We run a chain of restaurants, and our waiters spend half the evening walking plates out from the kitchen. I want a humanoid waiter robot that carries one tray in front of it, follows the magnetic tape on our floors (30 mm wide, 1.2 mm thick) and stops at the RFID tags by the tables. Guests should get a face and a voice, and it should notice when the dish has been taken. We'd build about 120 a year, run them ourselves and repair them with our own technicians.

It has to carry 10 kg at 0.7 m/s and run an eight-hour shift on a charge. The tray needs a flat area of at least 370 by 270 mm, with its rim between 0.8 and 1.05 m up so that seated guests and staff both reach it. It must take hot dishes and come off for washing. Our tightest gaps between chairs are 700 mm, and at the tables it has to turn on the spot within a 1.1 m circle. Keep it under 1.65 m tall so staff see over it, and under 60 kg so two people can lift it up a step.

Floors are dry and indoors, with ramps up to 1:12 and door strips up to 4 mm. From full speed it must stop within 0.3 m on the level, loaded, even if the electronics have died. Loaded and chocked, it must also stand the 10-degree tilt test of the appliance safety standard. There has to be an emergency stop, and staff must be able to wheel it out of the way when it's stopped or switched off. Soup will get spilt on it, and that mustn't reach the electronics. Batteries get swapped on site with hand tools in under five minutes, and wheels will wear, so they have to be replaceable in our own workshop.

**Design reasoning**

## What the tray does to the robot

The tray's middle ends up 317 mm ahead of the neck, so 100 N on it pulls forward with 32 N m. The worst case is the whole load at a front corner: 100 N × 0.475 m = 48 N m, taken as all through one arm. Stability, grip and arm stiffness all start from this.

I assume 57 kg empty, 67 kg loaded. A 1:12 ramp then pulls with 67 × 9.81 × 0.083 = 55 N.

## Choosing the base and the arms

| Option | At the brief's limits | Result |
|---|---|---|
| Fixed drive wheels between four casters | At a ramp's foot the wheels hang 7.7 mm in the air | No drive |
| Drive wheels in front, casters behind | The axle must move well forward; 180 mm ahead of the neck, the wheels break through the base's round corners | Narrower track or larger base |
| Sprung drive wheels between four casters | Tyres follow the ramp, casters hold the robot upright | Chosen |
| Motors in shoulders and elbows | They would hold up to 48 N m all shift to keep one pose | Power and wear for nothing |
| Rigid arms | Steel and aluminium hold the tray level | Chosen |

The axle lies 60 mm ahead of the neck, a little ahead of the loaded centre of mass. Turning about it, the tray's corner sweeps a radius of 463 mm.

## Grip without lifting the casters

Each drive slides on two upright rods with 12 mm of travel each way. Four springs of 1 N/mm are compressed by 48 mm. With two drive units of about 3.5 kg, the tyres carry 4 × 48 + 69 = 261 N, whatever lies on the tray. At a friction of 0.6 that pushes 157 N. With the wheels 8 mm down at a ramp's foot, 137 N remain.

Stiffer springs would grip better but unload the rear casters, which the tray is already trying to lift.

The casters carry the other 396 N, about 230 N of it on the front pair. To lift a 50 mm wheel over a 4 mm strip takes 0.65 of its load, or 150 N.

## Wheel torque

| Case | Needed at each wheel | Available |
|---|---|---|
| Ramp, with 10 N of rolling drag | 65 N × 0.08 m / 2 = 2.6 N m | 5 N m rated |
| 4 mm strip, briefly, with the same drag | 160 × 0.08 / 2 = 6.4 N m | 5 rated, 12 peak |

A 160 mm wheel turns at 84 rpm at 0.7 m/s. Through 30:1 that is 2,500 rpm, which suits a 60 W, 3,000 rpm servo motor. The two motors lie end to end across the base and stop 6 mm short of its middle, hence the flat brakes.

Two 6202 bearings carry the wheel. They sit inside the hub's drum, either side of the tyre's middle, and a keyed coupling keeps wheel load off the gearbox.

The brakes shut by spring when power goes. 0.1 N m × 30 / 0.08 m gives 37.5 N a wheel, 75 N together. That also holds a parked robot on the ramp.

## A low, heavy floor

The chassis is 8 mm steel with its underside 27 mm above the floor. It weighs about 11 kg, where weight helps stability. The casters are 70 mm tall, so they stand in notches under top-hat bridges. The battery sits low at the back, to balance the tray. Two steel weights of 2.1 kg help it, one screwed on each rear caster's bridge. Without them, a load at the tray's front edge would let the rear casters lift at a tilt of 7 to 8 degrees.

Steel would disturb the tape sensor. Its window is therefore 210 mm long, 30 mm beyond the sensing elements at each end, and its bracket is aluminium. The tag reader hangs on a plastic plate in a second window.

## Keeping the tray level

A 40 × 40 × 2 mm column carries a crossbeam. An aluminium block plugs into each end, then comes a cranked 4 mm steel link, then a 16 × 30 mm forearm bar. At 48 N m the stresses are low, even tripled at a hole's edge, against yield points of 235 MPa or more:

- column at its cable hole: about 23 MPa
- link at the elbow's bolt holes: about 62 MPa
- forearm bar at its dowel holes: about 38 MPa

Play matters more than strength. Two dowels at each end of the link, reamed in one jig, fix the angles. The tray's feet drop into holes in a plate that ties the hands together.

## Making 120 a year

| Pieces | Material | Process and what it asks |
|---|---|---|
| Skirt, plinth, torso, collar, waist, head halves, apron, band | ABS | Vacuum formed; shapes narrow one way, openings are routed |
| Tray, visor | PC | Vacuum formed; the tray must bear heat and washing |
| Upper arm halves | ABS | Injection moulded in aluminium tools; draft, screw wells |
| Forearms, hands, ears, crest, hatch frames | PA12 | Laser sintered; no tooling for hollow shapes |
| Light lens, light guide | Amber resin | Printed on a flat back |
| Chassis, column parts | S235 | Laser cut or sawn, column welded |
| Caster weights | S235 | Sawn from 60 × 50 mm bar, grooved and tapped |
| Arm links | S355 | Laser cut, bent |
| Drive carriers, housings, hubs, blocks, bars | 6061-T6 | Milled, turned or sawn |
| Tray plate | 6061-T6 | Laser cut, anodised |
| Axles; guide rods; bushes | C45; 42CrMo4; phosphor bronze | Turned; rods hardened and ground |
| Tyres; rear bumper | Natural rubber; foam | Moulded |

Bought: gearmotors, casters, battery, servo drivers, computer, sensors, screen, switches and bearings.

## Stopping, and moving it afterwards

The stop button has three contacts. One drops the drive relay, which cuts the power to drivers and brake coils, so that the brakes shut. The others are there in case the relay welds: the second removes the drivers' enable signal, and the third cuts the brake current between the relay and the release switch. Without the third, the motors would go dead but the robot could coast. A switch on the service door releases the brakes even with the main switch off. The robot can't drive while they are released or while it is charging.

## Spills and cables

The torso hangs 12 mm over the waist, outside it. A drip cover shields main board and computer. Body looms climb outside the column with their plugs on; only the head's leads enter it, below the shoulders. Motor leads have free bends for the suspension. A fisheye camera in the chest watches the tray.

## Assembly and service

1. Casters, the rear ones with their weights, sensors, drives and guide rods go on the chassis.
2. Battery cradle, plinth, decks and electronics follow.
3. The column is bolted on; skirt, waist and torso come down over it.
4. Closed arms plug in, then tray plate, collar, head, console and doors.

The battery slides out behind a hatch with four screws. For a wheel, the column comes off with the whole upper body, after four bolts and the plugs behind the service door, then the battery door and the plinth; the wheel is held by one screw.

## Check against the brief

The model that follows lacks the fourth ultrasonic sensor called for below, which holds up its release.

| Target | Verdict |
|---|---|
| 10 kg at 0.7 m/s | Met by calculation: 2.6 of 5 N m rated on the ramp, and 2,500 of 3,000 rpm |
| Eight hours | Met by calculation: the 25 Ah pack gives 600 Wh × 0.9 / 55 W = 9.8 h to the tenth kept for brake release, where 20 Ah would give 7.9 h. The 55 W is an estimate, to be measured, and a pack worn below 82% of its capacity must be replaced. Its 35 cells of 21.7 × 71 mm, laid two long, six wide and three high, take 142 × 130 × 65 mm of the 150 × 180 × 75 mm case |
| Tray 370 × 270 mm flat, rim 0.8–1.05 m | Met: 418 × 302 mm, 919 mm |
| Hot dishes, washing | To be tested: polycarbonate keeps its shape to about 130 °C, but hot alkaline washing can craze it, and the tray's stuck-on feet may loosen in the wash; they must then be screwed on |
| 700 mm gaps | Met: 596 mm over the bumper |
| 1.1 m turning circle | Met: 0.93 m |
| Under 1.65 m | Met: 1,494 mm |
| Under 60 kg | About 57 kg estimated, with the steel weights; to be weighed |
| Ramps 1:12 | Met by calculation: 65 N needed, 137 N of grip at the foot |
| 4 mm strips | Missed from a standstill: 150 N and 10 N of drag, against 157 N of grip. Larger front casters or grippier tyres must be worked out. At 0.7 m/s the robot's 16 J should carry it over; to be tested |
| Stop in 0.3 m | To be tested: 0.22 m of braking, about 0.28 m with the brakes' delay |
| 10-degree tilt | To be tested, sideways too. Forward, the rear casters hold 166 N × 0.416 m = 69 N m. A load at the tray's front edge takes 100 N × 0.15 m = 15 N m of that, and the tilt 657 N × 0.43 m × sin 10° = 49 N m, which leaves about 5 N m. Sideways, the casters hold 230 N × 0.13 m + 166 N × 0.155 m = 56 N m, and a load at the tray's end takes 100 N × 0.21 m = 21 N m, so the upper casters lift at about 7 degrees. The robot then leans about 2 degrees more, until the upper drive wheel hangs at its stop. Lifting that tyre adds up to 130 N × 0.34 m = 44 N m, so 100 N m stand against 21 + 59 = 80 N m |
| Tape, tags, face, voice, dish sensing | Hardware fitted; to be tested |
| Emergency stop | Met: even with the relay welded, the button's other two contacts stop the motors and shut the brakes, and the release switch can still free the wheels |
| Wheel away | Met while the battery has charge: the tenth kept, 60 Wh, holds both brakes open at 9.6 W for six hours; with a dead pack the brakes stay shut until a charged one is slid in |
| Spills | To be tested |
| Battery in five minutes | To be timed |
| Own wheel repairs | Met, but a two-person job |

One weak spot must go. The ultrasonic sensors look out 185 mm above the floor, so they can miss a counter edge at tray height, or a guest. A fourth one must look ahead from the tray plate's front edge. Its holder has to be worked out, and so has a way for its lead through one of the arms, past shoulder block, elbow and wrist.

The others stay open. The tilt margin is thin and must be worked out again from weighed parts, and the steel weights eat into the 60 kg and the stopping distance. Down a 1:12 ramp, only 20 N of braking is left and braking alone takes about 0.8 m, so the controller must slow down there, and stronger brakes must be worked out, for which the tyres have grip to spare. Thresholds of 10 mm are beyond it.

design.py (build123d, millimetres) builds the pieces and their assembly, and ends with product, the parts list, where each made piece names the folder of its shop programs. Its other words: bodies: what moves as one, the first standing still; joins: how the copies of a body hold; joints: a tree, each at 0 in the pose drawn; stops: copies that meet at the end of a range; couples: gears, screws, belts and cables; rolls: how it runs on the floor; springs: their two ends; cables: drawn only; order: each copy with the way it comes from, and how far; show: about six seconds of the product at work; along: threaded on before the wire is fixed; carries: the load of its use; yearly: how many are made in a year; spec: the ratings, loads, sizes and flows of such a product; drives: what moves each axis; tools: tool points with their payload; unit: two parts of one bought reducer or screw; tolerances: datums, sizes and fits that matter, by piece. Part 1 of 4:

FILE: design.py
"""Humanoid waiter robot that follows magnetic tape. It looks along -y; its left hand is at +x."""

import functools
import math
from bisect import bisect
from itertools import accumulate

from build123d import *


# ---- Skin. A table's rows are evenly spaced: height, half width, half depth, fullness (2 is an ellipse).
BELL = ((0, 276, 276, 3), (95, 274, 274, 3), (190, 267, 267, 3), (285, 252, 257, 2.9), (380, 230, 240, 2.8),
        (475, 208, 218, 2.7), (570, 188, 193, 2.7), (665, 174, 171, 2.7), (760, 161, 151, 2.8))
BELT = ((746, 159, 148, 2.8), (800, 156, 144, 2.8))
GIRDLE = ((800, 157, 145, 2.8), (904, 159, 147, 2.8))
TORSO = ((880, 165, 153, 2.8), (920, 162, 150, 2.8), (960, 158, 147, 2.75), (1000, 153, 145, 2.7), (1040, 146, 142, 2.6),
         (1080, 137, 138, 2.5), (1120, 123, 130, 2.45), (1160, 103, 118, 2.4), (1200, 76, 100, 2.4))
# Edges that run round the body: degrees from the front
STEP = 15
BAND_TOP = tuple(zip(range(0, 181, STEP), (119, 119, 119, 123, 143, 180, 227, 268, 298, 316, 324, 326, 326)))
BAND_LOW = tuple(zip(range(0, 181, STEP), (88, 88, 88, 89, 101, 128, 168, 205, 234, 252, 260, 262, 262)))
SPLIT_GAP = 2
SKIRT_EDGE = tuple((turn, (top + low + SPLIT_GAP) / 2) for (turn, top), (_, low) in zip(BAND_TOP, BAND_LOW))
PLINTH_EDGE = tuple((turn, z - SPLIT_GAP) for turn, z in SKIRT_EDGE)
BIB_EDGE = tuple(zip(range(-STEP, 181, STEP), (1108, 1101, 1108, 1128, 1162, 1178, *[1181] * 8)))

SHELL, THIN, TRIM = 3, 2.5, 2  # walls: large shells, small shells, overlays
BOND, APRON_BOND, PLAY = 0.1, 0.2, 0.3  # bond lines; play between plastic pieces
HEM, SKIRT_TOP, SKIRT_ROUND = 28, 746, 7
PLINTH_SET = 0.5  # the plinth stands back from the band, which lifts off with the skirt
BUMPER_HALF, BUMPER_FRONT, BUMPER_BACK, BUMPER_TOP, BUMPER_DRAFT = 298, 66, 300, 169, 3.5
BUMPER_CORNER, BUMPER_NOSE, BUMPER_ROUND = 203, 24, 12
APRON_Z, APRON_LEAN, APRON_LONG, APRON_TOP, APRON_HALVES, APRON_CORNER = 570, 14, 428, SKIRT_TOP - SKIRT_ROUND, (125, 111, 79), 44  # it ends where the skirt's edge rounds off
SONAR_Z, SONAR_TURNS, SONAR_PITCH, SONAR_CAN, SONAR_HOLE = 185, (0, 57, -57), 30, 16, 19
BELT_POST, WAIST_ROUND = 50, 5
BELT_TOP = SKIRT_TOP + BELT_POST + THIN
GIRDLE_TOP = GIRDLE[1][0]
WAIST_OPENING, WAIST_SCREW = (236, 120, 25), 85  # the shoulder frame passes through
LIGHT_Z, LIGHT_SIZE, LIGHT_BACK = 774, (168, 9), 128
TORSO_RIM, TORSO_TOP, TORSO_ROUND = 892, 1189, 7  # the rim hangs outside the waist, 12 below its top, and sheds what is spilt
CAMERA_Z, CAMERA_D, CAMERA_HOLE, MIC_Z, MIC_D, MIC_HOLE = 1134, 14, 19, 1161, 9.7, 7
CHEST_SLOT, CHEST_BACK = 26, 100  # under the bib
NECK_D, NECK_WALL, NECK_HOLE, NECK_SCREW = 90, 3, 36, 26.5
NECK_LAP, NECK_PLAY = 6, 1.5  # the sleeve stands free in the head's opening, which takes up the formed walls' scatter
DOOR, DOOR_Z, DOOR_LEAN = (200, 180), 440, 13
BATTERY_DOOR, BATTERY_WAY, BATTERY_DOOR_Z = (204, 108), (172, 94), 82
CONSOLE, CONSOLE_Z, CONSOLE_LEAN = (200, 170), 1000, 3
HATCH_PROUD, HATCH_LEDGE, HATCH_CORNER, HATCH_SCREW, COVER_T = 7, 10, 12, 8, 3
INSERT, INSERT_ROOM, COVER_HOLE = (5, 6), 1.5, 4.8  # a cover bears on its inserts; ISO 273, coarse
SCREEN, SCREEN_VIEW, SCREEN_UP, SCREEN_HOLES = (166, 100, 14), (150, 86), 21, (158, 92)  # 7 inch
BUTTON_DOWN, STOP_X, POWER_X, STOP_HOLE, POWER_HOLE, SOCKET_HOLE = 53, -40, 45, 22, 19, 16  # IEC 60947 22 mm
SOCKET_DOWN, SWITCH_X = 50, 45

HEAD_Z, HEAD_R, HEAD_H, HEAD_CUT, HEAD_HOLE = 1355, 157, 137, 131, NECK_D + 2 * NECK_PLAY
VISOR_TOP, VISOR_LOW, VISOR_HALF, VISOR_SIDE, VISOR_CORNER, VISOR_LAP = 46, -76, 116, (37, -44), 22, 7
EYE_X, DOT_PITCH, DOT_HOLE, EYE_ROWS = 58, 8.5, 7, (3, 5, 5, 3)
MOUTH = ((-9, -18), (9, -18), (0, -26))
EYE_DOTS = [[(side * EYE_X + (k - (count - 1) / 2) * DOT_PITCH, (1.5 - row) * DOT_PITCH) for k in range(count)]
            for side in (-1, 1) for row, count in enumerate(EYE_ROWS)]
DOTS = [*(dot for row in EYE_DOTS for dot in row), *MOUTH]
CREST_W, CREST_FRONT, CREST_BACK, CREST_TOP, CREST_LEAN, CREST_PANEL = 72, -107, -30, 139, 16, (56, 1)
EAR_DROP, EAR_BASE, EAR_FACE, EAR_FLOOR, EAR_RING, EAR_BORE = 5, 59, 169, 162.5, 75, 60
EAR_SCREW, EAR_PEG, EAR_WIRE, EAR_WIRE_Y = 22, 10, 10, 8  # the speaker's plug passes the wire hole
EAR_OUTLET, EAR_OUTLETS = (14, 4.5), (-30, 0, 30)
EAR_LAND = 1.5  # the pod's foot is blunt where it meets the head
EAR_FOOT, EAR_RIM, ARCH_R, ARCH_W, ARCH_T, ARCH_GAP = 118, 172, 65, 24, 3.5, 100
RING_T, CAP_RISE = 5, 7
BARB, BARB_RAMP, CAP_ARM, CAP_ARM_LOW, CAP_ARM_ARC, CAP_ARM_END = 0.6, 0.35, 1.8, -2.5, 36, 8
SEAM_LAP, SEAM_BOND, SEAM_LOW = 8, 16, 70

ARM_WALL, TOE_IN = 2.5, 4
ELBOW_X, ELBOW_Z, ELBOW_R, ELBOW_HALF, ELBOW_BORE, ELBOW_NOTCH = 194, 878, 43, 22, 70, 18
FOREARM_DROP, WRIST, WRIST_T, FINGERTIP = 7, 234, 3, 398
# Rows along a limb: place, the two sides, the two faces, fullness, widest line.
UPPER_ARM = ((-211, -38, 38, 175, 211, (3.5, 6), 200), (-147, -40, 40, 170, 207, (3.5, 6), 196), (-77, -42, 42, 158, 195, (3.5, 6), 184),
             (-22, -42, 42, 142, 180, (3.5, 6), 169), (40, -40, 40, 133, 171, (3.5, 6), 160))
UPPER_ARM_END = (40, "z")
ARM_END_LEAN = 4  # in the elbow's notch, each half's open end leans back from the seam, so that its mould shuts off on a slope
FOREARM = ((5, -21, 21, -35, 35, 4.5, 0), (110, -20.5, 20.5, -34, 30, 4.5, 0), (170, -20, 20, -31, 27, 4.5, 0), (WRIST, -19, 19, -26, 27, 4.5, 0))
HAND = ((WRIST + WRIST_T, -19, 19, -26, 27, 4.5, 0), (290, -19, 19, -25, 27, 4, 6), (FINGERTIP, -18, 18, -24, 27, 3.5, 19))
HAND_END = (62, "dome")
SLEEVE_D, SLEEVE_HOLE = 70, 72
TRAY, TRAY_Y, TRAY_Z, TRAY_H, TRAY_CORNER, TRAY_DRAFT, TRAY_WALL = (432, 316), -317, 903, 16, 14, 10, 2.8
BOTTLE_AT, BOTTLE_D, BOTTLE_H, BOTTLE_NECK, CAPSULE = (46, TRAY_Y), 72, 291, 28, 62

# ---- Chassis and decks
CHASSIS, CHASSIS_CORNER, CHASSIS_Z, CHASSIS_T, CHASSIS_TAIL = 524, 175, 27, 8, (100, 8)
FLOOR = CHASSIS_Z + CHASSIS_T
EDGE_BREAK = 0.3  # on both faces of the chassis and the tray plate, round their outlines and windows
PILLAR, PILLAR_HEX, PILLAR_AT, DECK_T = 180, 17, (126, 105), 4
MIDDLE_Z = FLOOR + PILLAR
UPPER_Z = MIDDLE_Z + DECK_T + PILLAR
MIDDLE_DECK, MIDDLE_SHIFT, UPPER_DECK, DECK_CORNER = (370, 320), -35, (340, 260), 40
GROMMET_HOLE, GROMMET_WALL, MIDDLE_WAYS, UPPER_WAYS = 40, 3, ((100, -25), (-100, -25)), ((0, 95), (0, -95))  # a motor's plug, 27 over its corners, passes
ROOF, ROOF_OPENING, ROOF_POST, ROOF_POST_AT = (340, 200), 120, 110, (150, 85)
LUG_IN, LUG_SCREW, LUG, SIDE_LUG_Y, WASHER = 235, (244, 18), (60, 24, 8), 60, (12, 6.4, 1.6)
TONGUE, TONGUE_LEAD, TONGUE_TURNS = (30, 25, 4), 1.5, (0, 90, 180, 270)
# The casters stand as far out as the plinth allows; they then peep out under the hem
CASTER_AT, CASTER_SKEW, CASTER_H, CASTER_D, CASTER_W, CASTER_TRAIL, CASTER_PLATE, CASTER_HOLES = (155, 202), 30, 70, 50, 20, 17, (50, 2.5), 38
FRONT_CASTER_AT, FRONT_CASTER_SKEW = (130, 214), 20  # the front pair stands closer together and further ahead, toward the tray
HAT_SPAN, HAT_HALF, HAT_W, HAT_T, HAT_SCREW = 96, 74, 56, 3, (65, 16)
WEIGHT, WEIGHT_GROOVE, WEIGHT_SCREW = (96, 50, 60), (52, 6), 36  # the groove clears the caster's nuts
BATTERY, BATTERY_Y, CRADLE_T, CRADLE_LIP, STRAP_W, STRAP_Y, STRAP_HALF, STRAP_SCREW = (150, 180, 75), 140, 2, 30, 50, 118, 103, (93, 13)
BATTERY_STOP, BATTERY_STOP_SCREW, BATTERY_STOP_DOWN = (84, 124, 44.5), 76, 20
BATTERY_PLUG, BATTERY_PAD, PAD_SQUEEZE, GUIDE_PLUG, TERMINAL = (50, 55, 12), (120, 40, 6), 2, 75, (30, 44)
# The steel stays 30 from the guide sensor's Hall elements, which span 150, and 20 or more from the tag reader's case
GUIDE_BAR, GUIDE_Y, GUIDE_Z, GUIDE_SCREW, GUIDE_FOOT, GUIDE_WINDOW = (180, 17, 50), -142, 22, (45, 60), (120, 42, 34), (210, 62)
READER, READER_SCREW, READER_WINDOW, READER_PLATE, READER_PLATE_SCREW, READER_PLUG = (70, 50, 16), 43, (120, 90), (156, 80), (69, 18), 12
DRIVER, DRIVER_AT, CONVERTER, CONVERTER_AT = (76, 104, 32), (60, -125), (74, 74, 32), (0, -15)
COMPUTER, COMPUTER_AT, LUG_REACH = (84, 120, 28), (-112, 0), 7
RAIL, RAIL_Y, RAIL_SCREW = (216, 35, 7.5), 78, 100  # IEC 60715 top-hat rail, 35 x 7.5
FUSE_X, SPLIT_X, LIMITER_X, RELAY_X, CHARGE_RELAY_X, CHARGE_FUSE_X, MODULE = -82, -52, -22, 16, 56, 78, (18, 76, 66)
MAIN_BOARD, MAIN_AT, MAIN_HOLES, BOARD_T, BOARD_POST = (90, 130), (112, 0), (80, 120), 1.6, 10

# ---- Wheel drives
# The axle lies near the loaded robot's centre of mass, so that the sprung wheels grip and yet leave weight on the rear casters.
DRIVE_Y, TRACK, WHEEL_D, WHEEL_W, TYRE_T, TYRE_ROUND, WHEEL_NOTCH = -60, 410, 160, 40, 10, 6, (179, 152)
AXLE_Z = WHEEL_D / 2
RATIO, GEARBOX, GEARBOX_L, MOTOR, MOTOR_L, BRAKE_L, ENCODER_L = 30, 60, 55, 57, 55, 14, 10  # a flat brake and a kit encoder
PILOT, PILOT_L, FLANGE_PCD, SHAFT_D, SHAFT_L, SHAFT_KEY, KEY, KEY_DEEP = 40, 3, 52, 14, 30, 20, 5, 3  # 60 mm planetary flange and shaft; DIN 6885 keys
CARRIER_X, CARRIER_T, CARRIER_HALF, CARRIER_RELIEF, BUSH_AT = 140, 34, 66, 6, 22
ROD_X, ROD_Y, ROD_D, ROD_TOP, TRAVEL = CARRIER_X + BUSH_AT, 52, 12, 16, 12
ROD_FLATS, ROD_GROOVE, ROD_WASHER = (13, 8), (12, 1.35, 167), (18, 6.4, 1.6)  # groove: diameter, width, height over the chassis; DIN 6799
E_CLIP, SPRING_SEAT = (23, 1.3), (30, 17, 3)
BUSH_D, BUSH_FLANGE, BUFFER_BORE = 16, (22, 3), 11.6
SPRING_D, SPRING_WIRE, SPRING_COILS, SPRING_FREE = 22, 1.8, 13, 134  # 1 N/mm; 48 N each as fitted, 36 N at full droop
SPRING_Z = AXLE_Z + GEARBOX / 2 + BUSH_FLANGE[1]
SPRING_TOP = FLOOR + ROD_GROOVE[2] - SPRING_SEAT[2]
SPRING_L = SPRING_TOP - SPRING_Z
BEARING, SPACER = (15, 35, 11), 6  # 6202-2RS
HOUSING_X = CARRIER_X + CARRIER_T
HOUSING_FLANGE, HOUSING_NOSE, HOUSING_SPIGOT, HOUSING_LIP, FIRST_BEARING = (63, 6), 42, 4, (30, 3), 15
CLIP, CLIP_GROOVE = 1.5, (37, 1.6)  # DIN 472, 35 x 1.5
BEARINGS_L = 2 * BEARING[2] + SPACER
AXLE_X = HOUSING_X + FIRST_BEARING
AXLE_COLLAR, AXLE_STUB, HUB_WEB, HUB_BOSS, HUB_L, HUB_RIM = (19, 3), 15.5, 5, 28, 18, 5
HUB_X = AXLE_X + BEARINGS_L + SPACER
COUPLING, COUPLING_SCREW, KEY_L, END_WASHER = (28, 42), 12, 12, (24, 3)
SLIDE_FIT, RUN_FIT, PRESS_FIT, K5 = 0.03, 0.06, 0.05, 0.01

# ---- Column, arm frames and head frame
TUBE, TUBE_WALL, TUBE_CORNER, FLANGE, FLANGE_T, FLANGE_HOLES, WAY = 40, 2, 4, 110, 5, 80, 24
FLANGE_Z = UPPER_Z + DECK_T
WAIST_PLATE, WAIST_T, COLUMN_WAY, COLUMN_BORE = (270, 240, 70), 3, 1030, 20
BEAM_HALF, BEAM_WALL, BEAM_CORNER, SHOULDER_PLATE, SHOULDER_T, NECK_POST = 100, 3, 5, (140, 76), 4, 55
BEAM_TOP = TORSO_TOP - SHELL - NECK_POST - SHOULDER_T
BLOCK, BLOCK_CORNER, BLOCK_X, BLOCK_BOLTS, BLOCK_HOLES, BLOCK_LEAD = 33, 2.5, (18, 155), (32, 56), 20, 1
SHOULDER_Z = BEAM_TOP - BEAM_WALL - BLOCK / 2
LINK_T, LINK_W, LINK_HEAD, LINK_X, LINK_KNEES, ELBOW_BOLT = 4, 46, 72, 199.5, (-42, -182), 14
DOWEL, SHOULDER_PIN, ELBOW_PIN = (5, 16), 11, 9  # two dowels at each end of a link keep the tray level
SHELL_SCREWS, SHELL_SCREW_L, BOSS_D, WELL_D, LOW_JOINT = ((28, 0), (29, -190)), 13, 6, 7, 192
BAR, BAR_ENDS, FOREARM_SCREW, HAND_SCREWS = (16, 30), (-24, 350), 200, (270, 338)
CARRIER, TRAY_PLATE_T, TRAY_FOOT, TRAY_FEET = (390, 270), 4, (12, 3), (150, 112)
NECK_TUBE, NECK_TUBE_WALL, HEAD_HUB, HUB_SOCKET, HUB_SCREW, SET_SCREW_UP = 30, 2, (56, 32), 24, 15, 10
FRAME_Z, FRAME_T, FRAME_HALF, FRAME_W, FRAME_EAR, FRAME_FRONT, FRAME_TONGUE, FRAME_BROW = -43, 2, 140, 64, 12, 112, 140, 33
FACE_BOARD, FACE_DROP, FACE_HOLES, FACE_POST, GUIDE_GAP = (166, 64), 2, (124, 54), 8, 3.4
PIPE_D, GUIDE_POST, GUIDE_POSTS = 6.2, 12, (26, 9)
NECK_TOP = HEAD_Z + FRAME_Z - HEAD_HUB[1] + HUB_SOCKET

CLEAR = {3: 3.4, 4: 4.5, 5: 5.5, 6: 6.6, 8: 9}  # ISO 273, medium
PITCH = {3: 0.5, 4: 0.7, 5: 0.8, 6: 1, 8: 1.25}
WELD_NUT = {5: (10, 4, 7), 8: (14, 6.5, 10.5)}  # DIN 929: across flats, height, hole for its pilot
TAP_DRILL = {3: 2.5, 4: 3.3, 5: 4.2, 6: 5, 8: 6.8}
UP, DOWN = (Align.CENTER, Align.CENTER, Align.MIN), (Align.CENTER, Align.CENTER, Align.MAX)
CUT, KEEP = Mode.SUBTRACT, Mode.INTERSECT


# ---------------------------------------------------------------- Patterns and small features

def corners(x, y, at=(0, 0)):
    return [(at[0] + i * x, at[1] + j * y) for j in (-1, 1) for i in (-1, 1)]


def facing(point, way):
    """A place whose z points along way."""
    return Location(Plane(origin=point, z_dir=way))


def tapped(size, depth):
    """A blind thread down from the current places, drilled three pitches deeper."""
    Cylinder(size / 2, depth, align=DOWN, mode=CUT)
    Cylinder(TAP_DRILL[size] / 2, depth + 3 * PITCH[size], align=DOWN, mode=CUT)


def turned(*points):
    """A solid of revolution about z from (diameter, z) points."""
    with BuildPart() as part:
        with BuildSketch(Plane.XZ):
            Polygon(*[(d / 2, z) for d, z in points], align=None)
        revolve(axis=Axis.Z)
    return part.part


def ring_points(outer, bore, low, high, edge=0.4):
    """The outline of a plain ring with its four edges broken."""
    return ((bore + 2 * edge, low), (outer - 2 * edge, low), (outer, low + edge), (outer, high - edge),
            (outer - 2 * edge, high), (bore + 2 * edge, high), (bore, high - edge), (bore, low + edge))


def folded(points, thickness, plane=Plane.XZ):
    """The section of a bent strip along its middle line; the inside radius is one thickness."""
    points = [Vector(p) for p in points]
    lefts = [Vector(0, 0, 1).cross(b - a).normalized() for a, b in zip(points, points[1:])]
    mitres = [lefts[0], *((a + b) / (1 + a.dot(b)) for a, b in zip(lefts, lefts[1:])), lefts[-1]]
    left, right = ([p + mitre * (way * thickness / 2) for p, mitre in zip(points, mitres)] for way in (1, -1))
    with BuildSketch(plane) as section:
        Polygon(*right, *left[::-1], align=None)
        for k in range(1, len(points) - 1):
            inner, outer = (left, right) if lefts[k - 1].cross(lefts[k]).Z > 0 else (right, left)
            fillet(section.vertices().sort_by_distance(inner[k])[0], thickness)
            fillet(section.vertices().sort_by_distance(outer[k])[0], 2 * thickness)
    return section.sketch


# ---------------------------------------------------------------- Skin surfaces

def blend(rows, at):
    """The sizes of a table anywhere, on a fair curve."""
    step = rows[1][0] - rows[0][0]
    wide = [[2 * a - b for a, b in zip(rows[0], rows[1])], *rows, [2 * a - b for a, b in zip(rows[-1], rows[-2])]]
    k = min(max(int((at - rows[0][0]) // step), 0), len(rows) - 2)
    t = (at - rows[k][0]) / step
    shares = ((1 - t) ** 3, 3 * t**3 - 6 * t**2 + 4, -3 * t**3 + 3 * t**2 + 3 * t + 1, t**3)
    return [sum(s * row[i] for s, row in zip(shares, wide[k:k + 4])) / 6 for i in range(1, len(rows[0]))]


def skin(rows, z, turn, out=0):
    """The point at height z and so many degrees from the front, on the surface that lies out above the skin."""
    if out:
        n = normal(rows, z, turn)
        return skin(rows, z, turn) + Vector(n.X, n.Y, 0) * (out / (n.X**2 + n.Y**2))
    wide, deep, full = blend(rows, z)
    s, c = math.sin(math.radians(turn)), math.cos(math.radians(turn))
    r = (abs(s) ** full + abs(c) ** full) ** (-1 / full)
    return Vector(wide * r * s, -deep * r * c, z)


def normal(rows, z, turn):
    around = skin(rows, z, turn + 0.1) - skin(rows, z, turn - 0.1)
    return around.cross(skin(rows, z + 0.1, turn) - skin(rows, z - 0.1, turn)).normalized()


def loop(point, count=48):
    """A closed curve round the body through point(turn)."""
    return Edge.make_spline([point(140 + k * 360 / count) for k in range(count)], periodic=True, parameters=list(range(count + 1)))


@functools.cache
def hull(rows, low, high, out=0, top=0, bottom=0):
    """The solid inside a skin, from low to high; top and bottom are the radii of its edges."""
    count = max(round(2 * (high - low) / (rows[1][0] - rows[0][0])), 1) if len(rows) > 2 else 1
    with BuildPart() as part:
        add(Solid.make_loft([Wire([loop(lambda turn: skin(rows, low + (high - low) * k / count, turn, out))]) for k in range(count + 1)]))
        for radius, end in ((top, -1), (bottom, 0)):
            if radius:
                fillet(part.faces().filter_by(GeomType.PLANE).sort_by(Axis.Z)[end].edges(), radius)
    return part.part


def edge_point(rows, edge, turn, out=0):
    return skin(rows, blend(edge, abs((turn + 180) % 360 - 180))[0], turn, out)


@functools.cache
def past_edge(rows, edge, way):
    """All that lies above (1) or below (-1) an edge which runs round the body, as a left and a right half."""
    def run(side, factor):
        points = [edge_point(rows, edge, side * k * 2.5) for k in range(73)]
        return Edge.make_spline([(factor * p.X, factor * p.Y, p.Z) for p in points], parameters=list(range(73)))
    return [Solid.extrude(Face.make_surface_from_curves(run(side, 0.6), run(side, 1.6)), (0, 0, 400 * way)) for side in (1, -1)]


@functools.cache
def skull(out=0):
    """The head's spheroid about its centre, grown by out."""
    with BuildPart() as part:
        with BuildSketch(Plane.YZ):
            Ellipse(HEAD_R + out, HEAD_H + out)
            split(bisect_by=Plane.YZ)
        revolve(axis=Axis.Z)
    return part.part


def leaning(rows, z, turn, lean, proud=0):
    """The plane of a panel at the front (0) or the back (180): x across, z outward."""
    way = -1 if turn == 0 else 1
    out = Vector(0, way * math.cos(math.radians(lean)), math.sin(math.radians(lean)))
    return Plane(origin=skin(rows, z, turn) + out * proud, x_dir=(-way, 0, 0), z_dir=out)


def sonar_plane(turn):
    n = normal(BELL, SONAR_Z, turn)
    return Plane(origin=skin(BELL, SONAR_Z, turn), x_dir=(-n.Y, n.X, 0), z_dir=(n.X, n.Y, 0))


APRON_PLANE = leaning(BELL, APRON_Z, 0, APRON_LEAN)
DOOR_PLANE = leaning(BELL, DOOR_Z, 180, DOOR_LEAN, HATCH_PROUD)
BATTERY_PLANE = leaning(BELL, BATTERY_DOOR_Z, 180, 0, HATCH_PROUD)
CONSOLE_PLANE = leaning(TORSO, CONSOLE_Z, 180, CONSOLE_LEAN, HATCH_PROUD)
SHOULDER_PLANE = Plane(origin=(0, 0, 0), x_dir=(0, 0, 1), z_dir=(1, 0, 0))
AHEAD = Vector(-math.sin(math.radians(TOE_IN)), -math.cos(math.radians(TOE_IN)), 0)
FOREARM_PLANE = Plane(origin=(0, 0, -FOREARM_DROP), x_dir=AHEAD, z_dir=(0, 0, 1))


# ---------------------------------------------------------------- Limb surfaces

def section(x, y0, y1, z0, z1, n, mid, slope, side):
    """The outline across a limb at x; both halves lean in from mid by slope, the draft."""
    y, half, edges = (y0 + y1) / 2, (y1 - y0) / 2, []
    for high, power in zip((z1 - mid, z0 - mid), n if isinstance(n, tuple) else (n, n)):
        lean = min(slope * abs(high), 0.6 * half)
        turns = [k * math.pi / 400 for k in range(401)]
        rise = [abs(math.sin(t)) ** (2 / power) if 0 < k < 400 else 0 for k, t in enumerate(turns)]
        fine = [Vector(x, y + (half - lean * r) * math.copysign(abs(math.cos(t)) ** (2 / power), math.cos(t)), mid + high * r) for t, r in zip(turns, rise)]
        run = [0, *accumulate((b - a).length for a, b in zip(fine, fine[1:]))]
        spots = [(bisect(run, s := run[-1] * k / 12) - 1, s) for k in range(1, 12)]
        points = [fine[0], *(fine[i] + (fine[i + 1] - fine[i]) * ((s - run[i]) / (run[i + 1] - run[i])) for i, s in spots), fine[-1]]
        ways = [Vector(0, -lean, way * high).normalized() * (run[-1] / 12) for way in (1, -1)]
        edges.append(Edge.make_spline(points, ways, parameters=list(range(13)), scale=False))
    return Wire([edges[side < 0], Edge.make_line((x, y0, mid), (x, y1, mid))] if side else edges)


def rounded(row, depth, how):
    """Rows that close a limb's end over depth, as a "dome" or as a barrel about "z"."""
    x, y0, y1, z0, z1, n, mid = row
    y, out = (y0 + y1) / 2, []
    for f in (0.12, 0.2, 0.3, 0.4, 0.5, 0.6, 0.7, 0.8, 0.87, 0.93, 0.97, 0.99, 1):
        fz = f if how == "dome" else 1 - (1 - f) ** 4 * 1.3
        out.append((x + depth * (1 - math.sqrt(1 - f * f)), y + (y0 - y) * f, y + (y1 - y) * f, mid + (z0 - mid) * fz, mid + (z1 - mid) * fz, n, mid))
    return out


def even(rows):
    """Rows at even steps, on curves that pass through the given ones and never overshoot them."""
    flat = [(*r[:5], *(r[5] if isinstance(r[5], tuple) else (r[5], r[5])), r[6]) for r in rows]
    steps = [math.hypot(b[0] - a[0], max(abs(v - u) for u, v in zip(a[1:5], b[1:5]))) for a, b in zip(flat, flat[1:])]
    rates = [[(v - u) / h for u, v in zip(a, b)] for a, b, h in zip(flat, flat[1:], steps)]
    slopes = [rates[0], *([2 * p * q / (p + q) if p * q > 0 else 0 for p, q in zip(a, b)] for a, b in zip(rates, rates[1:])), rates[-1]]
    out, count = [], 30 if len(rows) > 8 else 12
    for i in range(count):
        s, k = i * sum(steps) / (count - 1), 0
        while k < len(steps) - 1 and s > steps[k]:
            s, k = s - steps[k], k + 1
        t, h = s / steps[k], steps[k]
        r = [(1 + 2 * t) * (1 - t) ** 2 * a + t * (1 - t) ** 2 * h * p + t * t * (3 - 2 * t) * b + t * t * (t - 1) * h * q
             for a, b, p, q in zip(flat[k], flat[k + 1], slopes[k], slopes[k + 1])]
        out.append((*r[:5], (r[5], r[6]), r[7]))
    return out


def laid(rows, wall, end, past):
    """A limb's rows, drawn in by wall, with the far end closed if end is given. A room runs past an open end."""
    rows = list(rows)
    if wall:
        def slope(k, i):
            a, b = rows[max(k - 1, 0)], rows[min(k + 1, len(rows) - 1)]
            return (b[i] - a[i]) / (b[0] - a[0])
        rows = [(r[0], *(r[i] + wall * math.hypot(1, slope(k, i)) * (1 if i % 2 else -1) for i in range(1, 5)), *r[5:]) for k, r in enumerate(rows)]
        rows[0] = (rows[0][0] - past, *rows[0][1:])
        rows[-1] = (rows[-1][0] - wall, *rows[-1][1:])
    return even(rows[:-1] + rounded(rows[-1], wall - end[0], end[1])[::-1] if end else rows)


@functools.cache
def limb(rows, wall=0.0, end=None, side=0, draft=0.0, past=1.0):
    """A smooth solid along x; with wall, the room inside it; with side, what lies above (1) or below (-1) its widest line."""
    rows = [(*r[:6], r[6] - side * bool(wall)) for r in laid(rows, wall, end, past)]
    near = [(rows[max(k - 1, 0)], rows[min(k + 1, len(rows) - 1)]) for k in range(len(rows))]
    steep = [min(math.hypot(1, max(abs(b[1] - a[1]), abs(b[2] - a[2])) / (b[0] - a[0])), 4) for a, b in near]
    return Solid.make_loft([section(*r, math.tan(math.radians(draft)) * s, side) for r, s in zip(rows, steep)])


# ---------------------------------------------------------------- Lower shells (on the robot's axis, z from the floor)

def window(size):
    """The opening in a shell behind a hatch frame."""
    with BuildSketch() as sketch:
        RectangleRounded(size[0] - 2 * HATCH_LEDGE, size[1] - 2 * HATCH_LEDGE, HATCH_CORNER)
    return sketch.sketch


def battery_way():
    return window([size + 2 * HATCH_LEDGE for size in BATTERY_WAY])


def waist_holes(z):
    """The opening and the screw holes in a waist flange."""
    with BuildSketch(Plane.XY.offset(z)) as sketch:
        RectangleRounded(*WAIST_OPENING)
        with Locations(corners(WAIST_SCREW, WAIST_SCREW)):
            Circle(CLEAR[5] / 2)
    return sketch.sketch


def make_plinth():
    with BuildPart() as part:
        add(hull(BELL, HEM, 330, -PLINTH_SET))
        add(hull(BELL, HEM - 10, 340, -PLINTH_SET - SHELL), mode=CUT)
        add(past_edge(BELL, PLINTH_EDGE, 1), mode=CUT)
        extrude(BATTERY_PLANE * battery_way(), amount=-30, mode=CUT)
    return part.part


def plinth_lug(y):
    """Bonded inside the plinth, y off its middle; the foot is screwed to the chassis"""
    width, high, foot = LUG
    with BuildPart() as part:
        with Locations((LUG_IN, y, FLOOR)):
            Box(45, width, high, align=(Align.MIN, Align.CENTER, Align.MIN))
            with Locations((0, 0, foot)), GridLocations(0, width / 2 + 2, 1, 2):
                Box(25, width / 2 - 2, high, align=(Align.MIN, Align.CENTER, Align.MIN), mode=CUT)
        with Locations((LUG_SCREW[0], y, FLOOR)), GridLocations(0, 2 * LUG_SCREW[1], 1, 2):
            Cylinder(CLEAR[6] / 2, 2 * high, mode=CUT)
        add(hull(BELL, HEM - 10, 340, -PLINTH_SET - SHELL - BOND), mode=KEEP)
    return part.part


def make_plinth_lug():
    return plinth_lug(0)


def make_left_plinth_lug():
    return plinth_lug(SIDE_LUG_Y)


def make_right_plinth_lug():
    with BuildPart() as part:
        add(make_left_plinth_lug())
        mirror(about=Plane.YZ, mode=Mode.REPLACE)
    return part.part


@functools.cache
def bumper_slab():
    with BuildPart() as part:
        with BuildSketch(Plane.XY.offset(HEM)) as plan:
            with Locations((0, BUMPER_FRONT)):
                Rectangle(2 * BUMPER_HALF, BUMPER_BACK - BUMPER_FRONT, align=(Align.CENTER, Align.MIN))
            fillet(plan.vertices().group_by(Axis.Y)[-1], BUMPER_CORNER)
            fillet(plan.vertices().group_by(Axis.Y)[0], BUMPER_NOSE)
        extrude(amount=BUMPER_TOP - HEM, taper=BUMPER_DRAFT)
        fillet(part.faces().sort_by(Axis.Z)[-1].edges(), BUMPER_ROUND)
    return part.part


def bumper_arch():
    """The bumper's opening for the battery door, with draft"""
    half, top = BATTERY_DOOR[0] / 2 + 1, BATTERY_DOOR_Z + BATTERY_DOOR[1] / 2 + 1
    foot = half + top * math.tan(math.radians(BUMPER_DRAFT))
    with BuildPart() as part:
        with BuildSketch(Plane.XZ) as arch:
            Polygon((-foot, 0), (foot, 0), (half, top), (-half, top), align=None)
            fillet(arch.vertices().group_by(Axis.Y)[-1], HATCH_CORNER)
        extrude(amount=-BUMPER_BACK - 10)
    return part.part


def make_bumper():
    """Self-skinning polyurethane foam round the back of the plinth."""
    with BuildPart() as part:
        add(bumper_slab())
        add(hull(BELL, HEM - 10, 340, BOND - PLINTH_SET), mode=CUT)
        add(bumper_arch(), mode=CUT)
    return part.part


def tongue_plane(turn):
    """Inside the plinth, at its upper edge: y runs up the wall, z outward."""
    z = edge_point(BELL, PLINTH_EDGE, turn).Z
    low, high = (skin(BELL, z - down, turn, -PLINTH_SET - SHELL - BOND) for down in (TONGUE[1], 0))
    across = Vector(0, 0, 1).cross(high).normalized()
    return Plane(origin=high, x_dir=across, z_dir=across.cross(high - low))


def make_skirt_tongue():
    """Bonded inside the plinth; it leads the skirt's hem on, and takes a kick against it"""
    width, half, thick = TONGUE
    with BuildPart() as part:
        with BuildSketch(Plane.YZ):
            Polygon((-half, -thick), (half, -thick), (half, -TONGUE_LEAD), (0, 0), (-half, 0), align=None)
        extrude(amount=width / 2, both=True)
    return part.part


def make_joint_band():
    """A rub strip, bonded round the skirt's hem. It laps the plinth and closes the joint."""
    with BuildPart() as part:
        add(hull(BELL, 70, 340, BOND + TRIM))
        add(hull(BELL, 60, 350, BOND), mode=CUT)
        add(past_edge(BELL, BAND_TOP, 1), mode=CUT)
        add(past_edge(BELL, BAND_LOW, -1), mode=CUT)
    return part.part


def make_skirt():
    with BuildPart() as part:
        add(hull(BELL, 90, SKIRT_TOP, top=SKIRT_ROUND))
        add(hull(BELL, 80, SKIRT_TOP - SHELL, -SHELL, top=SKIRT_ROUND - SHELL), mode=CUT)
        add(past_edge(BELL, SKIRT_EDGE, -1), mode=CUT)
        extrude(waist_holes(SKIRT_TOP), amount=2 * SHELL, both=True, mode=CUT)
        extrude(DOOR_PLANE * window(DOOR), amount=-45, mode=CUT)
        with Locations(*[sonar_plane(turn).location for turn in SONAR_TURNS]):
            with GridLocations(SONAR_PITCH, 0, 2, 1):
                Cylinder(SONAR_HOLE / 2, 24, mode=CUT)
    return part.part


def apron_outline():
    top, middle, low = APRON_HALVES
    with BuildSketch() as sketch:
        with BuildLine():
            for side in (-1, 1):
                ThreePointArc((side * top, APRON_LONG / 2), (side * middle, 0), (side * low, 4 - APRON_LONG / 2))
            ThreePointArc((-low, 4 - APRON_LONG / 2), (0, -APRON_LONG / 2), (low, 4 - APRON_LONG / 2))
            Line((-top, APRON_LONG / 2), (top, APRON_LONG / 2))
        make_face()
        fillet(sketch.vertices().group_by(Axis.Y)[0], APRON_CORNER)
    return sketch.sketch


def make_apron():
    with BuildPart() as part:
        add(hull(BELL, 330, APRON_TOP, APRON_BOND + TRIM))
        add(hull(BELL, 320, 780, APRON_BOND), mode=CUT)
        extrude(APRON_PLANE * apron_outline(), amount=70, both=True, mode=KEEP)
    return part.part


def make_sonar_holder():
    """Two sleeves that reach through the skirt, on a flange behind it; z = 0 is the skin."""
    with BuildPart() as part:
        with BuildSketch(Plane.XY.offset(-9)):
            SlotCenterToCenter(SONAR_PITCH, SONAR_HOLE + 5)
        extrude(amount=2)
        with Locations((0, 0, 0.3)), GridLocations(SONAR_PITCH, 0, 2, 1):
            Cylinder(SONAR_HOLE / 2 - BOND, 8, align=DOWN)
            Cylinder((SONAR_CAN + PLAY) / 2, 12, align=DOWN, mode=CUT)
    return part.part


def hatch_screws(size):
    return corners(size[0] / 2 - HATCH_SCREW, size[1] / 2 - HATCH_SCREW)


def hatch_frame(size, opening, plane, shell):
    """A flat seat for a cover, bonded round an opening in a curved shell; z = 0 is the seat."""
    with BuildPart() as part:
        with BuildSketch():
            RectangleRounded(*size, HATCH_CORNER)
            RectangleRounded(size[0] - 2 * SHELL, size[1] - 2 * SHELL, HATCH_CORNER - SHELL, mode=CUT)
        extrude(amount=-55)
        with BuildSketch():
            RectangleRounded(size[0] - SHELL, size[1] - SHELL, HATCH_CORNER)
        extrude(amount=-THIN)
        with Locations(hatch_screws(size)):
            Cylinder(6, 12, align=DOWN)
        extrude(opening, amount=-55, mode=CUT)
        with Locations(hatch_screws(size)):
            Cylinder(INSERT[0] / 2, INSERT[1] + INSERT_ROOM, align=DOWN, mode=CUT)  # heat-set M4 inserts
        add(plane.to_local_coords(shell), mode=CUT)
    return part.part


def make_battery_frame():
    return hatch_frame(BATTERY_DOOR, battery_way(), BATTERY_PLANE, hull(BELL, HEM - 10, 340, BOND - PLINTH_SET))


def make_battery_door():
    with BuildPart() as part:
        with BuildSketch():
            RectangleRounded(*BATTERY_DOOR, HATCH_CORNER)
            with Locations(hatch_screws(BATTERY_DOOR)):
                Circle(COVER_HOLE / 2, mode=CUT)
            with Locations((0, -BATTERY_STOP_DOWN)), GridLocations(2 * BATTERY_STOP_SCREW, 0, 2, 1):
                Circle(CLEAR[4] / 2, mode=CUT)
        extrude(amount=COVER_T)
    return part.part


def make_door_frame():
    return hatch_frame(DOOR, window(DOOR), DOOR_PLANE, hull(BELL, 320, 780, BOND))


def make_service_door():
    """It leans back, and so has no vents: air comes and goes through the open chassis, the waist's lap and the neck"""
    with BuildPart() as part:
        with BuildSketch():
            RectangleRounded(*DOOR, HATCH_CORNER)
            with Locations(hatch_screws(DOOR)):
                Circle(COVER_HOLE / 2, mode=CUT)
            with Locations((0, -SOCKET_DOWN)):
                Circle(SOCKET_HOLE / 2 + 0.2, mode=CUT)
                with GridLocations(2 * SWITCH_X, 0, 2, 1):
                    Circle(STOP_HOLE / 2 + 0.2, mode=CUT)
        extrude(amount=COVER_T)
    return part.part


# ---------------------------------------------------------------- Waist and torso

def light_slot(grow=0):
    with BuildSketch(Plane.XZ) as sketch:
        with Locations((0, LIGHT_Z)):
            SlotOverall(LIGHT_SIZE[0] + 2 * grow, LIGHT_SIZE[1] + 2 * grow)
    return sketch.sketch


def make_lower_waist():
    with BuildPart() as part:
        add(hull(BELT, SKIRT_TOP + PLAY, BELT_TOP, top=WAIST_ROUND))
        add(hull(BELT, SKIRT_TOP - 10, BELT_TOP - THIN, -THIN, top=WAIST_ROUND - THIN), mode=CUT)
        extrude(waist_holes(BELT_TOP), amount=2 * THIN, both=True, mode=CUT)
        extrude(light_slot(), amount=200, mode=CUT)
    return part.part


def make_light_lens():
    """An amber bar through the waist, with a flange behind the wall and a flat back for the LED strip."""
    with BuildPart() as bar:
        extrude(light_slot(-0.2), amount=200)
        add(hull(BELT, SKIRT_TOP, BELT_TOP, PLAY), mode=KEEP)
    with BuildPart() as part:
        extrude(light_slot(4), amount=200)
        add(hull(BELT, SKIRT_TOP, BELT_TOP, -THIN - BOND), mode=KEEP)
        add(bar.part)
        split(bisect_by=Plane.XZ.offset(LIGHT_BACK))
    return part.part


def make_upper_waist():
    with BuildPart() as part:
        add(hull(GIRDLE, BELT_TOP, GIRDLE_TOP, bottom=WAIST_ROUND))
        add(hull(GIRDLE, BELT_TOP + THIN, GIRDLE_TOP + 10, -THIN, bottom=WAIST_ROUND - THIN), mode=CUT)
        extrude(waist_holes(BELT_TOP), amount=2 * THIN, both=True, mode=CUT)
    return part.part


def chest_slot():
    """Camera and microphone go down this slot with the collar, whose bib hides it."""
    with BuildSketch() as sketch:
        SlotCenterPoint((0, TORSO_TOP), (0, CAMERA_Z), CHEST_SLOT)
    return sketch.sketch


def neck_holes():
    with BuildSketch(Plane.XY.offset(TORSO_TOP)) as sketch:
        Circle(NECK_HOLE / 2)
        with Locations(corners(NECK_SCREW, NECK_SCREW)):
            Circle(CLEAR[4] / 2)
    return sketch.sketch


ARM_BOLTS = [(side * x, 0) for side in (1, -1) for x in BLOCK_BOLTS]
ACCESS_D = 15


def make_torso():
    with BuildPart() as part:
        add(hull(TORSO, TORSO_RIM, TORSO_TOP, top=TORSO_ROUND))
        add(hull(TORSO, TORSO_RIM - 10, TORSO_TOP - SHELL, -SHELL, top=TORSO_ROUND - SHELL), mode=CUT)
        extrude(neck_holes(), amount=2 * SHELL, both=True, mode=CUT)
        with Locations(*[(x, y, TORSO_TOP) for x, y in ARM_BOLTS]):
            Cylinder(ACCESS_D / 2, 4 * SHELL, mode=CUT)  # the arms' bolts go in here
        with Locations(facing((0, 0, SHOULDER_Z), (1, 0, 0))):
            Cylinder(SLEEVE_HOLE / 2, 400, mode=CUT)
        extrude(CONSOLE_PLANE * window(CONSOLE), amount=-60, mode=CUT)
        extrude(Plane.XZ.offset(CHEST_BACK - 12) * chest_slot(), amount=60, mode=CUT)
    return part.part


def make_collar():
    """Caps the torso and runs down its front as a bib."""
    with BuildPart() as part:
        add(hull(TORSO, 1080, TORSO_TOP + THIN, PLAY + THIN, top=TORSO_ROUND + PLAY + THIN))
        add(hull(TORSO, 1070, TORSO_TOP, PLAY, top=TORSO_ROUND + PLAY), mode=CUT)
        add(past_edge(TORSO, BIB_EDGE, -1), mode=CUT)
        extrude(neck_holes(), amount=2 * SHELL, both=True, mode=CUT)
        with BuildSketch(Plane.XZ):
            with Locations((0, CAMERA_Z)):
                Circle(CAMERA_HOLE / 2)
            with Locations((0, MIC_Z)):
                Circle(MIC_HOLE / 2)
        extrude(amount=200, mode=CUT)
    return part.part


CAMERA_FACE, MIC_FACE = -skin(TORSO, CAMERA_Z, 0, THIN).Y, CHEST_BACK + 9


def make_chest_bezel():
    """Holds camera and microphone behind the bib; its sleeve shows in the bib's hole."""
    with BuildPart() as part:
        with BuildSketch(Plane.XZ.offset(CHEST_BACK)):
            SlotCenterPoint((0, (CAMERA_Z + MIC_Z) / 2), (0, MIC_Z), CHEST_SLOT - 3)
        extrude(amount=50)
        add(hull(TORSO, 1070, TORSO_TOP, PLAY - BOND), mode=KEEP)
        with Locations(facing((0, -CHEST_BACK, CAMERA_Z), (0, -1, 0))):
            Cylinder(CAMERA_HOLE / 2 - BOND, CAMERA_FACE + 2 - CHEST_BACK, align=UP)
            Cylinder(CAMERA_D / 2 + BOND, 100, mode=CUT)
        with Locations(facing((0, -MIC_FACE, MIC_Z), (0, -1, 0))):
            Cylinder(MIC_D / 2 + BOND, 20, align=DOWN, mode=CUT)
            Cylinder(1.5, 40, mode=CUT)
    return part.part


def make_console_frame():
    return hatch_frame(CONSOLE, window(CONSOLE), CONSOLE_PLANE, hull(TORSO, 900, 1110, BOND))


def make_console_panel():
    with BuildPart() as part:
        with BuildSketch():
            RectangleRounded(*CONSOLE, HATCH_CORNER)
            with Locations(hatch_screws(CONSOLE)):
                Circle(COVER_HOLE / 2, mode=CUT)
            with Locations((0, SCREEN_UP)):
                RectangleRounded(*SCREEN_VIEW, 5, mode=CUT)
                with GridLocations(*SCREEN_HOLES, 2, 2):
                    Circle(CLEAR[3] / 2, mode=CUT)
            for x, d in ((STOP_X, STOP_HOLE), (POWER_X, POWER_HOLE)):
                with Locations((x, -BUTTON_DOWN)):
                    Circle(d / 2 + 0.2, mode=CUT)
        extrude(amount=COVER_T)
    return part.part


NECK_L = HEAD_Z - HEAD_CUT - TORSO_TOP - THIN + NECK_LAP


def make_neck_sleeve():
    """Bonded on the collar, round the heads of its screws."""
    with BuildPart() as part:
        Cylinder(NECK_D / 2, NECK_L, align=UP)
        Cylinder(NECK_D / 2 - NECK_WALL, NECK_L, align=UP, mode=CUT)
    return part.part


# ---------------------------------------------------------------- Head (about its centre)

def visor_outline(grow=0):
    upper, lower = VISOR_SIDE
    with BuildSketch() as sketch:
        with BuildLine():
            ThreePointArc((-VISOR_HALF, upper), (0, VISOR_TOP), (VISOR_HALF, upper))
            ThreePointArc((-VISOR_HALF, lower), (0, VISOR_LOW), (VISOR_HALF, lower))
            for side in (-1, 1):
                Line((side * VISOR_HALF, lower), (side * VISOR_HALF, upper))
        make_face()
        fillet(sketch.vertices(), VISOR_CORNER)
        if grow:
            offset(amount=grow)
    return sketch.sketch


def head_shell(way):
    """Half a head, toward -y or +y. The ears' pegs pin it to the frame."""
    with BuildPart() as part:
        add(skull())
        add(skull(-THIN), mode=CUT)
        with Locations((0, way * (HEAD_R + BOND), -HEAD_CUT)):
            Box(3 * HEAD_R, 2 * HEAD_R, 3 * HEAD_H, align=UP, mode=KEEP)
        Cylinder(HEAD_HOLE / 2, 2 * HEAD_H, align=DOWN, mode=CUT)
        with Locations(facing((0, way * EAR_SCREW, -EAR_DROP), (1, 0, 0))):
            Cylinder(EAR_PEG / 2 + 0.25, 3 * HEAD_R, mode=CUT)
    return part.part


def make_head_front():
    with BuildPart() as part:
        add(head_shell(-1))
        extrude(Plane.XZ * visor_outline(), amount=2 * HEAD_R, mode=CUT)
        with Locations(facing((0, -EAR_WIRE_Y, -EAR_DROP), (1, 0, 0))):
            Cylinder(EAR_WIRE / 2, 3 * HEAD_R, mode=CUT)
    return part.part


def make_head_back():
    return head_shell(1)


def make_seam_strip():
    """Bonded in the back shell; it laps the front one and keeps the seam flush"""
    with BuildPart() as part:
        add(skull(-THIN - BOND))
        add(skull(-THIN - BOND - TRIM), mode=CUT)
        with Locations((0, -SEAM_LAP, SEAM_LOW)):
            Box(3 * HEAD_R, SEAM_LAP + SEAM_BOND, HEAD_H, align=(Align.CENTER, Align.MIN, Align.MIN), mode=KEEP)
    return part.part


def make_visor():
    with BuildPart() as part:
        add(skull(-THIN - BOND))
        add(skull(-THIN - BOND - TRIM), mode=CUT)
        extrude(Plane.XZ * visor_outline(VISOR_LAP), amount=2 * HEAD_R, mode=KEEP)
        with BuildSketch(Plane.XZ):
            with Locations(DOTS):
                Circle(DOT_HOLE / 2)
        extrude(amount=2 * HEAD_R, mode=CUT)
    return part.part


FACE_Y = FRAME_FRONT - FRAME_T + FACE_POST


def make_light_guide():
    """A light pipe from each LED of the face board to its dot in the visor. Four posts are bonded to the visor's back."""
    back = Plane.XZ.offset(FACE_Y + BOARD_T + GUIDE_GAP)
    with BuildPart() as posts:
        with BuildSketch(back), Locations(corners(*GUIDE_POSTS)):
            Circle(GUIDE_POST / 2)
        extrude(amount=40)
        add(skull(-THIN - TRIM - 2 * BOND), mode=KEEP)
    with BuildPart() as part:
        with BuildSketch(back):
            RectangleRounded(2 * EYE_X + 5 * DOT_PITCH + 1, 4 * DOT_PITCH + 2, 9)
            with Locations((0, -21)):
                RectangleRounded(30, 20, 6)
        extrude(amount=SHELL)
        with BuildSketch(back), Locations(DOTS):
            Circle(PIPE_D / 2)
        extrude(amount=40)
        add(skull(-THIN + PLAY), mode=KEEP)
        add(posts.part)
    return part.part


def make_crest():
    foot = CREST_TOP - 50
    with BuildPart() as part:
        with BuildSketch(Plane.YZ):
            Polygon((CREST_FRONT, foot), (CREST_BACK, foot), (CREST_BACK, CREST_TOP), (CREST_FRONT + CREST_LEAN, CREST_TOP), align=None)
        extrude(amount=CREST_W / 2, both=True)
        fillet([edge for edge in part.edges() if edge.center().Z > foot + 1], 3.5)
        with Locations(Plane(origin=(0, CREST_FRONT, foot), x_dir=(1, 0, 0), z_dir=(0, foot - CREST_TOP, CREST_LEAN))):
            Box(CREST_PANEL[0], 150, 2 * CREST_PANEL[1], mode=CUT)  # a sunk panel between two beads
        with Locations((0, CREST_FRONT + CREST_LEAN + THIN, CREST_TOP - THIN)):
            Box(CREST_W - 2 * THIN - 2, 40, 60, align=(Align.CENTER, Align.MIN, Align.MAX), mode=CUT)
        add(skull(BOND), mode=CUT)
    return part.part


EAR_PLANE = Plane(origin=(0, 0, -EAR_DROP), x_dir=(0, 1, 0), z_dir=(1, 0, 0))  # the left ear's axis is z


def ear_dome(grow=0):
    with BuildPart() as part:
        with BuildSketch(Plane.XZ):
            with BuildLine():
                Polyline((EAR_BASE + 1 + grow, EAR_FOOT), (0, EAR_FOOT), (0, EAR_RIM), (EAR_RING / 2 + 1.5 + grow, EAR_RIM))
                ThreePointArc((EAR_RING / 2 + 1.5 + grow, EAR_RIM), (EAR_BASE - 4 + grow, 150), (EAR_BASE + 1 + grow, EAR_FOOT))
            make_face()
        revolve(axis=Axis.Z)
    return part.part


def make_ear_pod():
    """Laps both head shells; its pegs pass through them and seat on the head frame."""
    with BuildPart() as part:
        add(ear_dome())
        add(turned((0, EAR_FOOT), (2 * EAR_BASE - 6, EAR_FOOT), (2 * EAR_BASE - 14, 149), (EAR_RING + 10, EAR_FLOOR - THIN), (0, EAR_FLOOR - THIN)), mode=CUT)
        add(EAR_PLANE.to_local_coords(skull(PLAY)), mode=CUT)
        chamfer([edge for edge in part.edges() if all(math.hypot(p.X, p.Y) > EAR_BASE - 4 for p in edge.positions((0, 0.5, 1)))], EAR_LAND)
        with Locations((0, 0, EAR_FACE)):
            Cylinder(EAR_RING / 2 + BOND, RING_T, align=UP, mode=CUT)
        with Locations((0, 0, EAR_FLOOR)):
            Cylinder(EAR_BORE / 2 + 2, 20, align=UP, mode=CUT)
            with GridLocations(2 * EAR_SCREW, 0, 2, 1):
                Cylinder(EAR_PEG / 2, EAR_FLOOR - FRAME_HALF, align=DOWN)
                Cylinder(CLEAR[4] / 2, 80, mode=CUT)
        with BuildSketch(Plane.XY.offset(EAR_FLOOR)):
            SlotCenterToCenter(2 * EAR_WIRE_Y, EAR_WIRE)
        extrude(amount=-2 * THIN, mode=CUT)
        for angle in EAR_OUTLETS:  # the sound comes out underneath
            with BuildSketch(Plane.XZ.rotated((0, 0, angle))), Locations((0, EAR_FLOOR + EAR_OUTLET[1] / 2 + 0.5)):
                SlotOverall(*EAR_OUTLET)
            extrude(amount=EAR_BASE, mode=CUT)
    return part.part

def make_ear_arch():
    """A raised horseshoe with round ends, open below, bonded round the pod's foot."""
    with BuildPart() as part:
        with BuildSketch(Plane.XY.offset(EAR_FOOT + 1)):
            with BuildLine(mode=Mode.PRIVATE) as middle:
                CenterArc((0, 0), ARCH_R, ARCH_GAP / 2 - 90, 360 - ARCH_GAP)
            SlotArc(middle.edge(), ARCH_W)
        extrude(amount=45)
        add(EAR_PLANE.to_local_coords(skull(PLAY + ARCH_T)), mode=KEEP)
        add(EAR_PLANE.to_local_coords(skull(PLAY)), mode=CUT)
        add(ear_dome(BOND), mode=CUT)
    return part.part


def trim_ring(outer, bore):
    with BuildPart() as part:
        Cylinder(outer / 2, RING_T, align=UP)
        fillet(part.edges().sort_by(Axis.Z)[-1], 3)
        Cylinder(bore / 2, RING_T, align=UP, mode=CUT)
    return part.part


def snap_cap(bore):
    """A shallow dome on a trim ring. Three arms run round inside the ring and catch under it, on ramps that let go. z = 0 is the ring's underside."""
    r, tip = bore / 2 - PLAY / 2, bore / 2 + BARB
    post, arm = (((r - CAP_ARM, CAP_ARM_LOW), (r, CAP_ARM_LOW), (r, top), (r - CAP_ARM, top)) for top in (RING_T + 0.5, RING_T - 1.5))
    barb = ((r - CAP_ARM, CAP_ARM_LOW), (r, CAP_ARM_LOW), (tip, -2 * BARB_RAMP), (tip, -BARB_RAMP), (r, BOND), (r - CAP_ARM, BOND))
    with BuildPart() as part:
        with BuildSketch(Plane.XZ):
            with BuildLine():
                Polyline((0, RING_T + CAP_RISE - TRIM), (0, RING_T + CAP_RISE))
                TangentArc((0, RING_T + CAP_RISE), (r + 1.5, RING_T + 1.5), tangent=(1, 0))
                Polyline((r + 1.5, RING_T + 1.5), (r + 1.5, RING_T), (r - 2, RING_T))
                TangentArc((0, RING_T + CAP_RISE - TRIM), (r - 2, RING_T), tangent=(1, 0))
            make_face()
        revolve(axis=Axis.Z)
        for turn in (15, 135, 255):
            for points, start, arc in ((post, 0, CAP_ARM_END), (arm, 0, CAP_ARM_ARC), (barb, CAP_ARM_ARC - CAP_ARM_END, CAP_ARM_END)):
                with BuildSketch(Plane.XZ.rotated((0, 0, turn + start))):
                    Polygon(*points, align=None)
                revolve(axis=Axis.Z, revolution_arc=arc)
    return part.part


def make_ear_ring():
    return trim_ring(EAR_RING, EAR_BORE)


def make_ear_cap():
    return snap_cap(EAR_BORE)


# ---------------------------------------------------------------- Arm shells and tray

def upper_arm(side, wall=0.0):
    """One half of the upper arm: x runs up from the shoulder, z outward from the robot's middle."""
    return limb(UPPER_ARM, wall, UPPER_ARM_END, side, 1.5)


def arm_end(side):
    """The open end of an upper arm's half leans from one wall's depth off the seam; z points into the arm."""
    x, *_, seam = UPPER_ARM[0]
    return Plane(origin=(x, 0, seam + side * ARM_WALL), z_dir=(1, 0, -side * math.tan(math.radians(ARM_END_LEAN))))


def screw_seats():
    """Each screw of an upper arm: where it is, and the heights at which the inner and the outer boss end."""
    (top_y, top_x), (low_y, low_x) = SHELL_SCREWS
    return [*((top_x, y, BLOCK_X[1], BLOCK_X[1] + LINK_T) for y in (-top_y, top_y)), *((low_x, y, LOW_JOINT, LOW_JOINT) for y in (-low_y, low_y))]


def cone(x, y, z0, z1, d, draft=0.75):
    """A drafted boss or hole of diameter d at z0, which widens toward z1."""
    return Solid.make_cone(d / 2, d / 2 + abs(z1 - z0) * math.tan(math.radians(draft)), abs(z1 - z0), Plane((x, y, z0), z_dir=(0, 0, z1 - z0)))


def inner_arm_features():
    """Screw wells: their bosses in the room, and what the cavity's steel takes out."""
    bosses = [cone(x, y, z, z - 40, WELL_D + 4) & upper_arm(-1, ARM_WALL / 2) for x, y, z, _ in screw_seats()]
    wells = [cone(x, y, z - ARM_WALL, z - 40, WELL_D) + cone(x, y, z, z - 5, 3.3) for x, y, z, _ in screw_seats()]
    with BuildPart() as opening:
        with BuildSketch(Plane.XY.offset(BLOCK_X[1] - 5)):
            RectangleRounded(BLOCK + 1, BLOCK + 1, 3)
        extrude(amount=-30, taper=-3)
    return bosses, [*wells, opening.part]


def outer_arm_features():
    """Bosses for the tapping screws, with their blind pilot holes."""
    room = limb(UPPER_ARM, ARM_WALL / 2, UPPER_ARM_END, 0, 1.5)
    return [(cone(x, y, z, z + 25, BOSS_D) & room) - cone(x, y, seat - ARM_WALL + SHELL_SCREW_L + 1, z - 1, 2.2, 0.5) for x, y, seat, z in screw_seats()]


def make_upper_arm_inner():
    bosses, holes = inner_arm_features()
    with BuildPart() as part:
        add(upper_arm(-1))
        add(upper_arm(-1, ARM_WALL), mode=CUT)
        split(bisect_by=arm_end(-1))
        add(bosses)
        add(holes, mode=CUT)
    return part.part


def make_upper_arm_outer():
    with BuildPart() as part:
        add(upper_arm(1))
        add(upper_arm(1, ARM_WALL), mode=CUT)
        split(bisect_by=arm_end(1))
        add(outer_arm_features())
    return part.part


def make_shoulder_sleeve():
    """Closes the gap between torso and arm, round the shoulder block."""
    with BuildPart() as part:
        with Locations((0, 0, BEAM_HALF + PLAY)):
            Cylinder(SLEEVE_D / 2, 50, align=UP)
        with Locations((0, 0, BEAM_HALF + PLAY + 4)):
            Cylinder(SLEEVE_D / 2 - TRIM, 50, align=UP, mode=CUT)
        with BuildSketch(Plane.XY.offset(BEAM_HALF)):
            RectangleRounded(BLOCK + 2 * PLAY, BLOCK + 2 * PLAY, BLOCK_CORNER)
        extrude(amount=10, mode=CUT)
        with Locations((0, 0, -PLAY)):
            add(limb(UPPER_ARM, 0.0, UPPER_ARM_END, 0, 1.5), mode=CUT)
    return part.part


def bar_hole():
    """The forearm bar's section, with play."""
    with BuildSketch(Plane.YZ) as sketch:
        Rectangle(BAR[0] + 2 * PLAY, BAR[1] + 2 * PLAY)
    return sketch.sketch
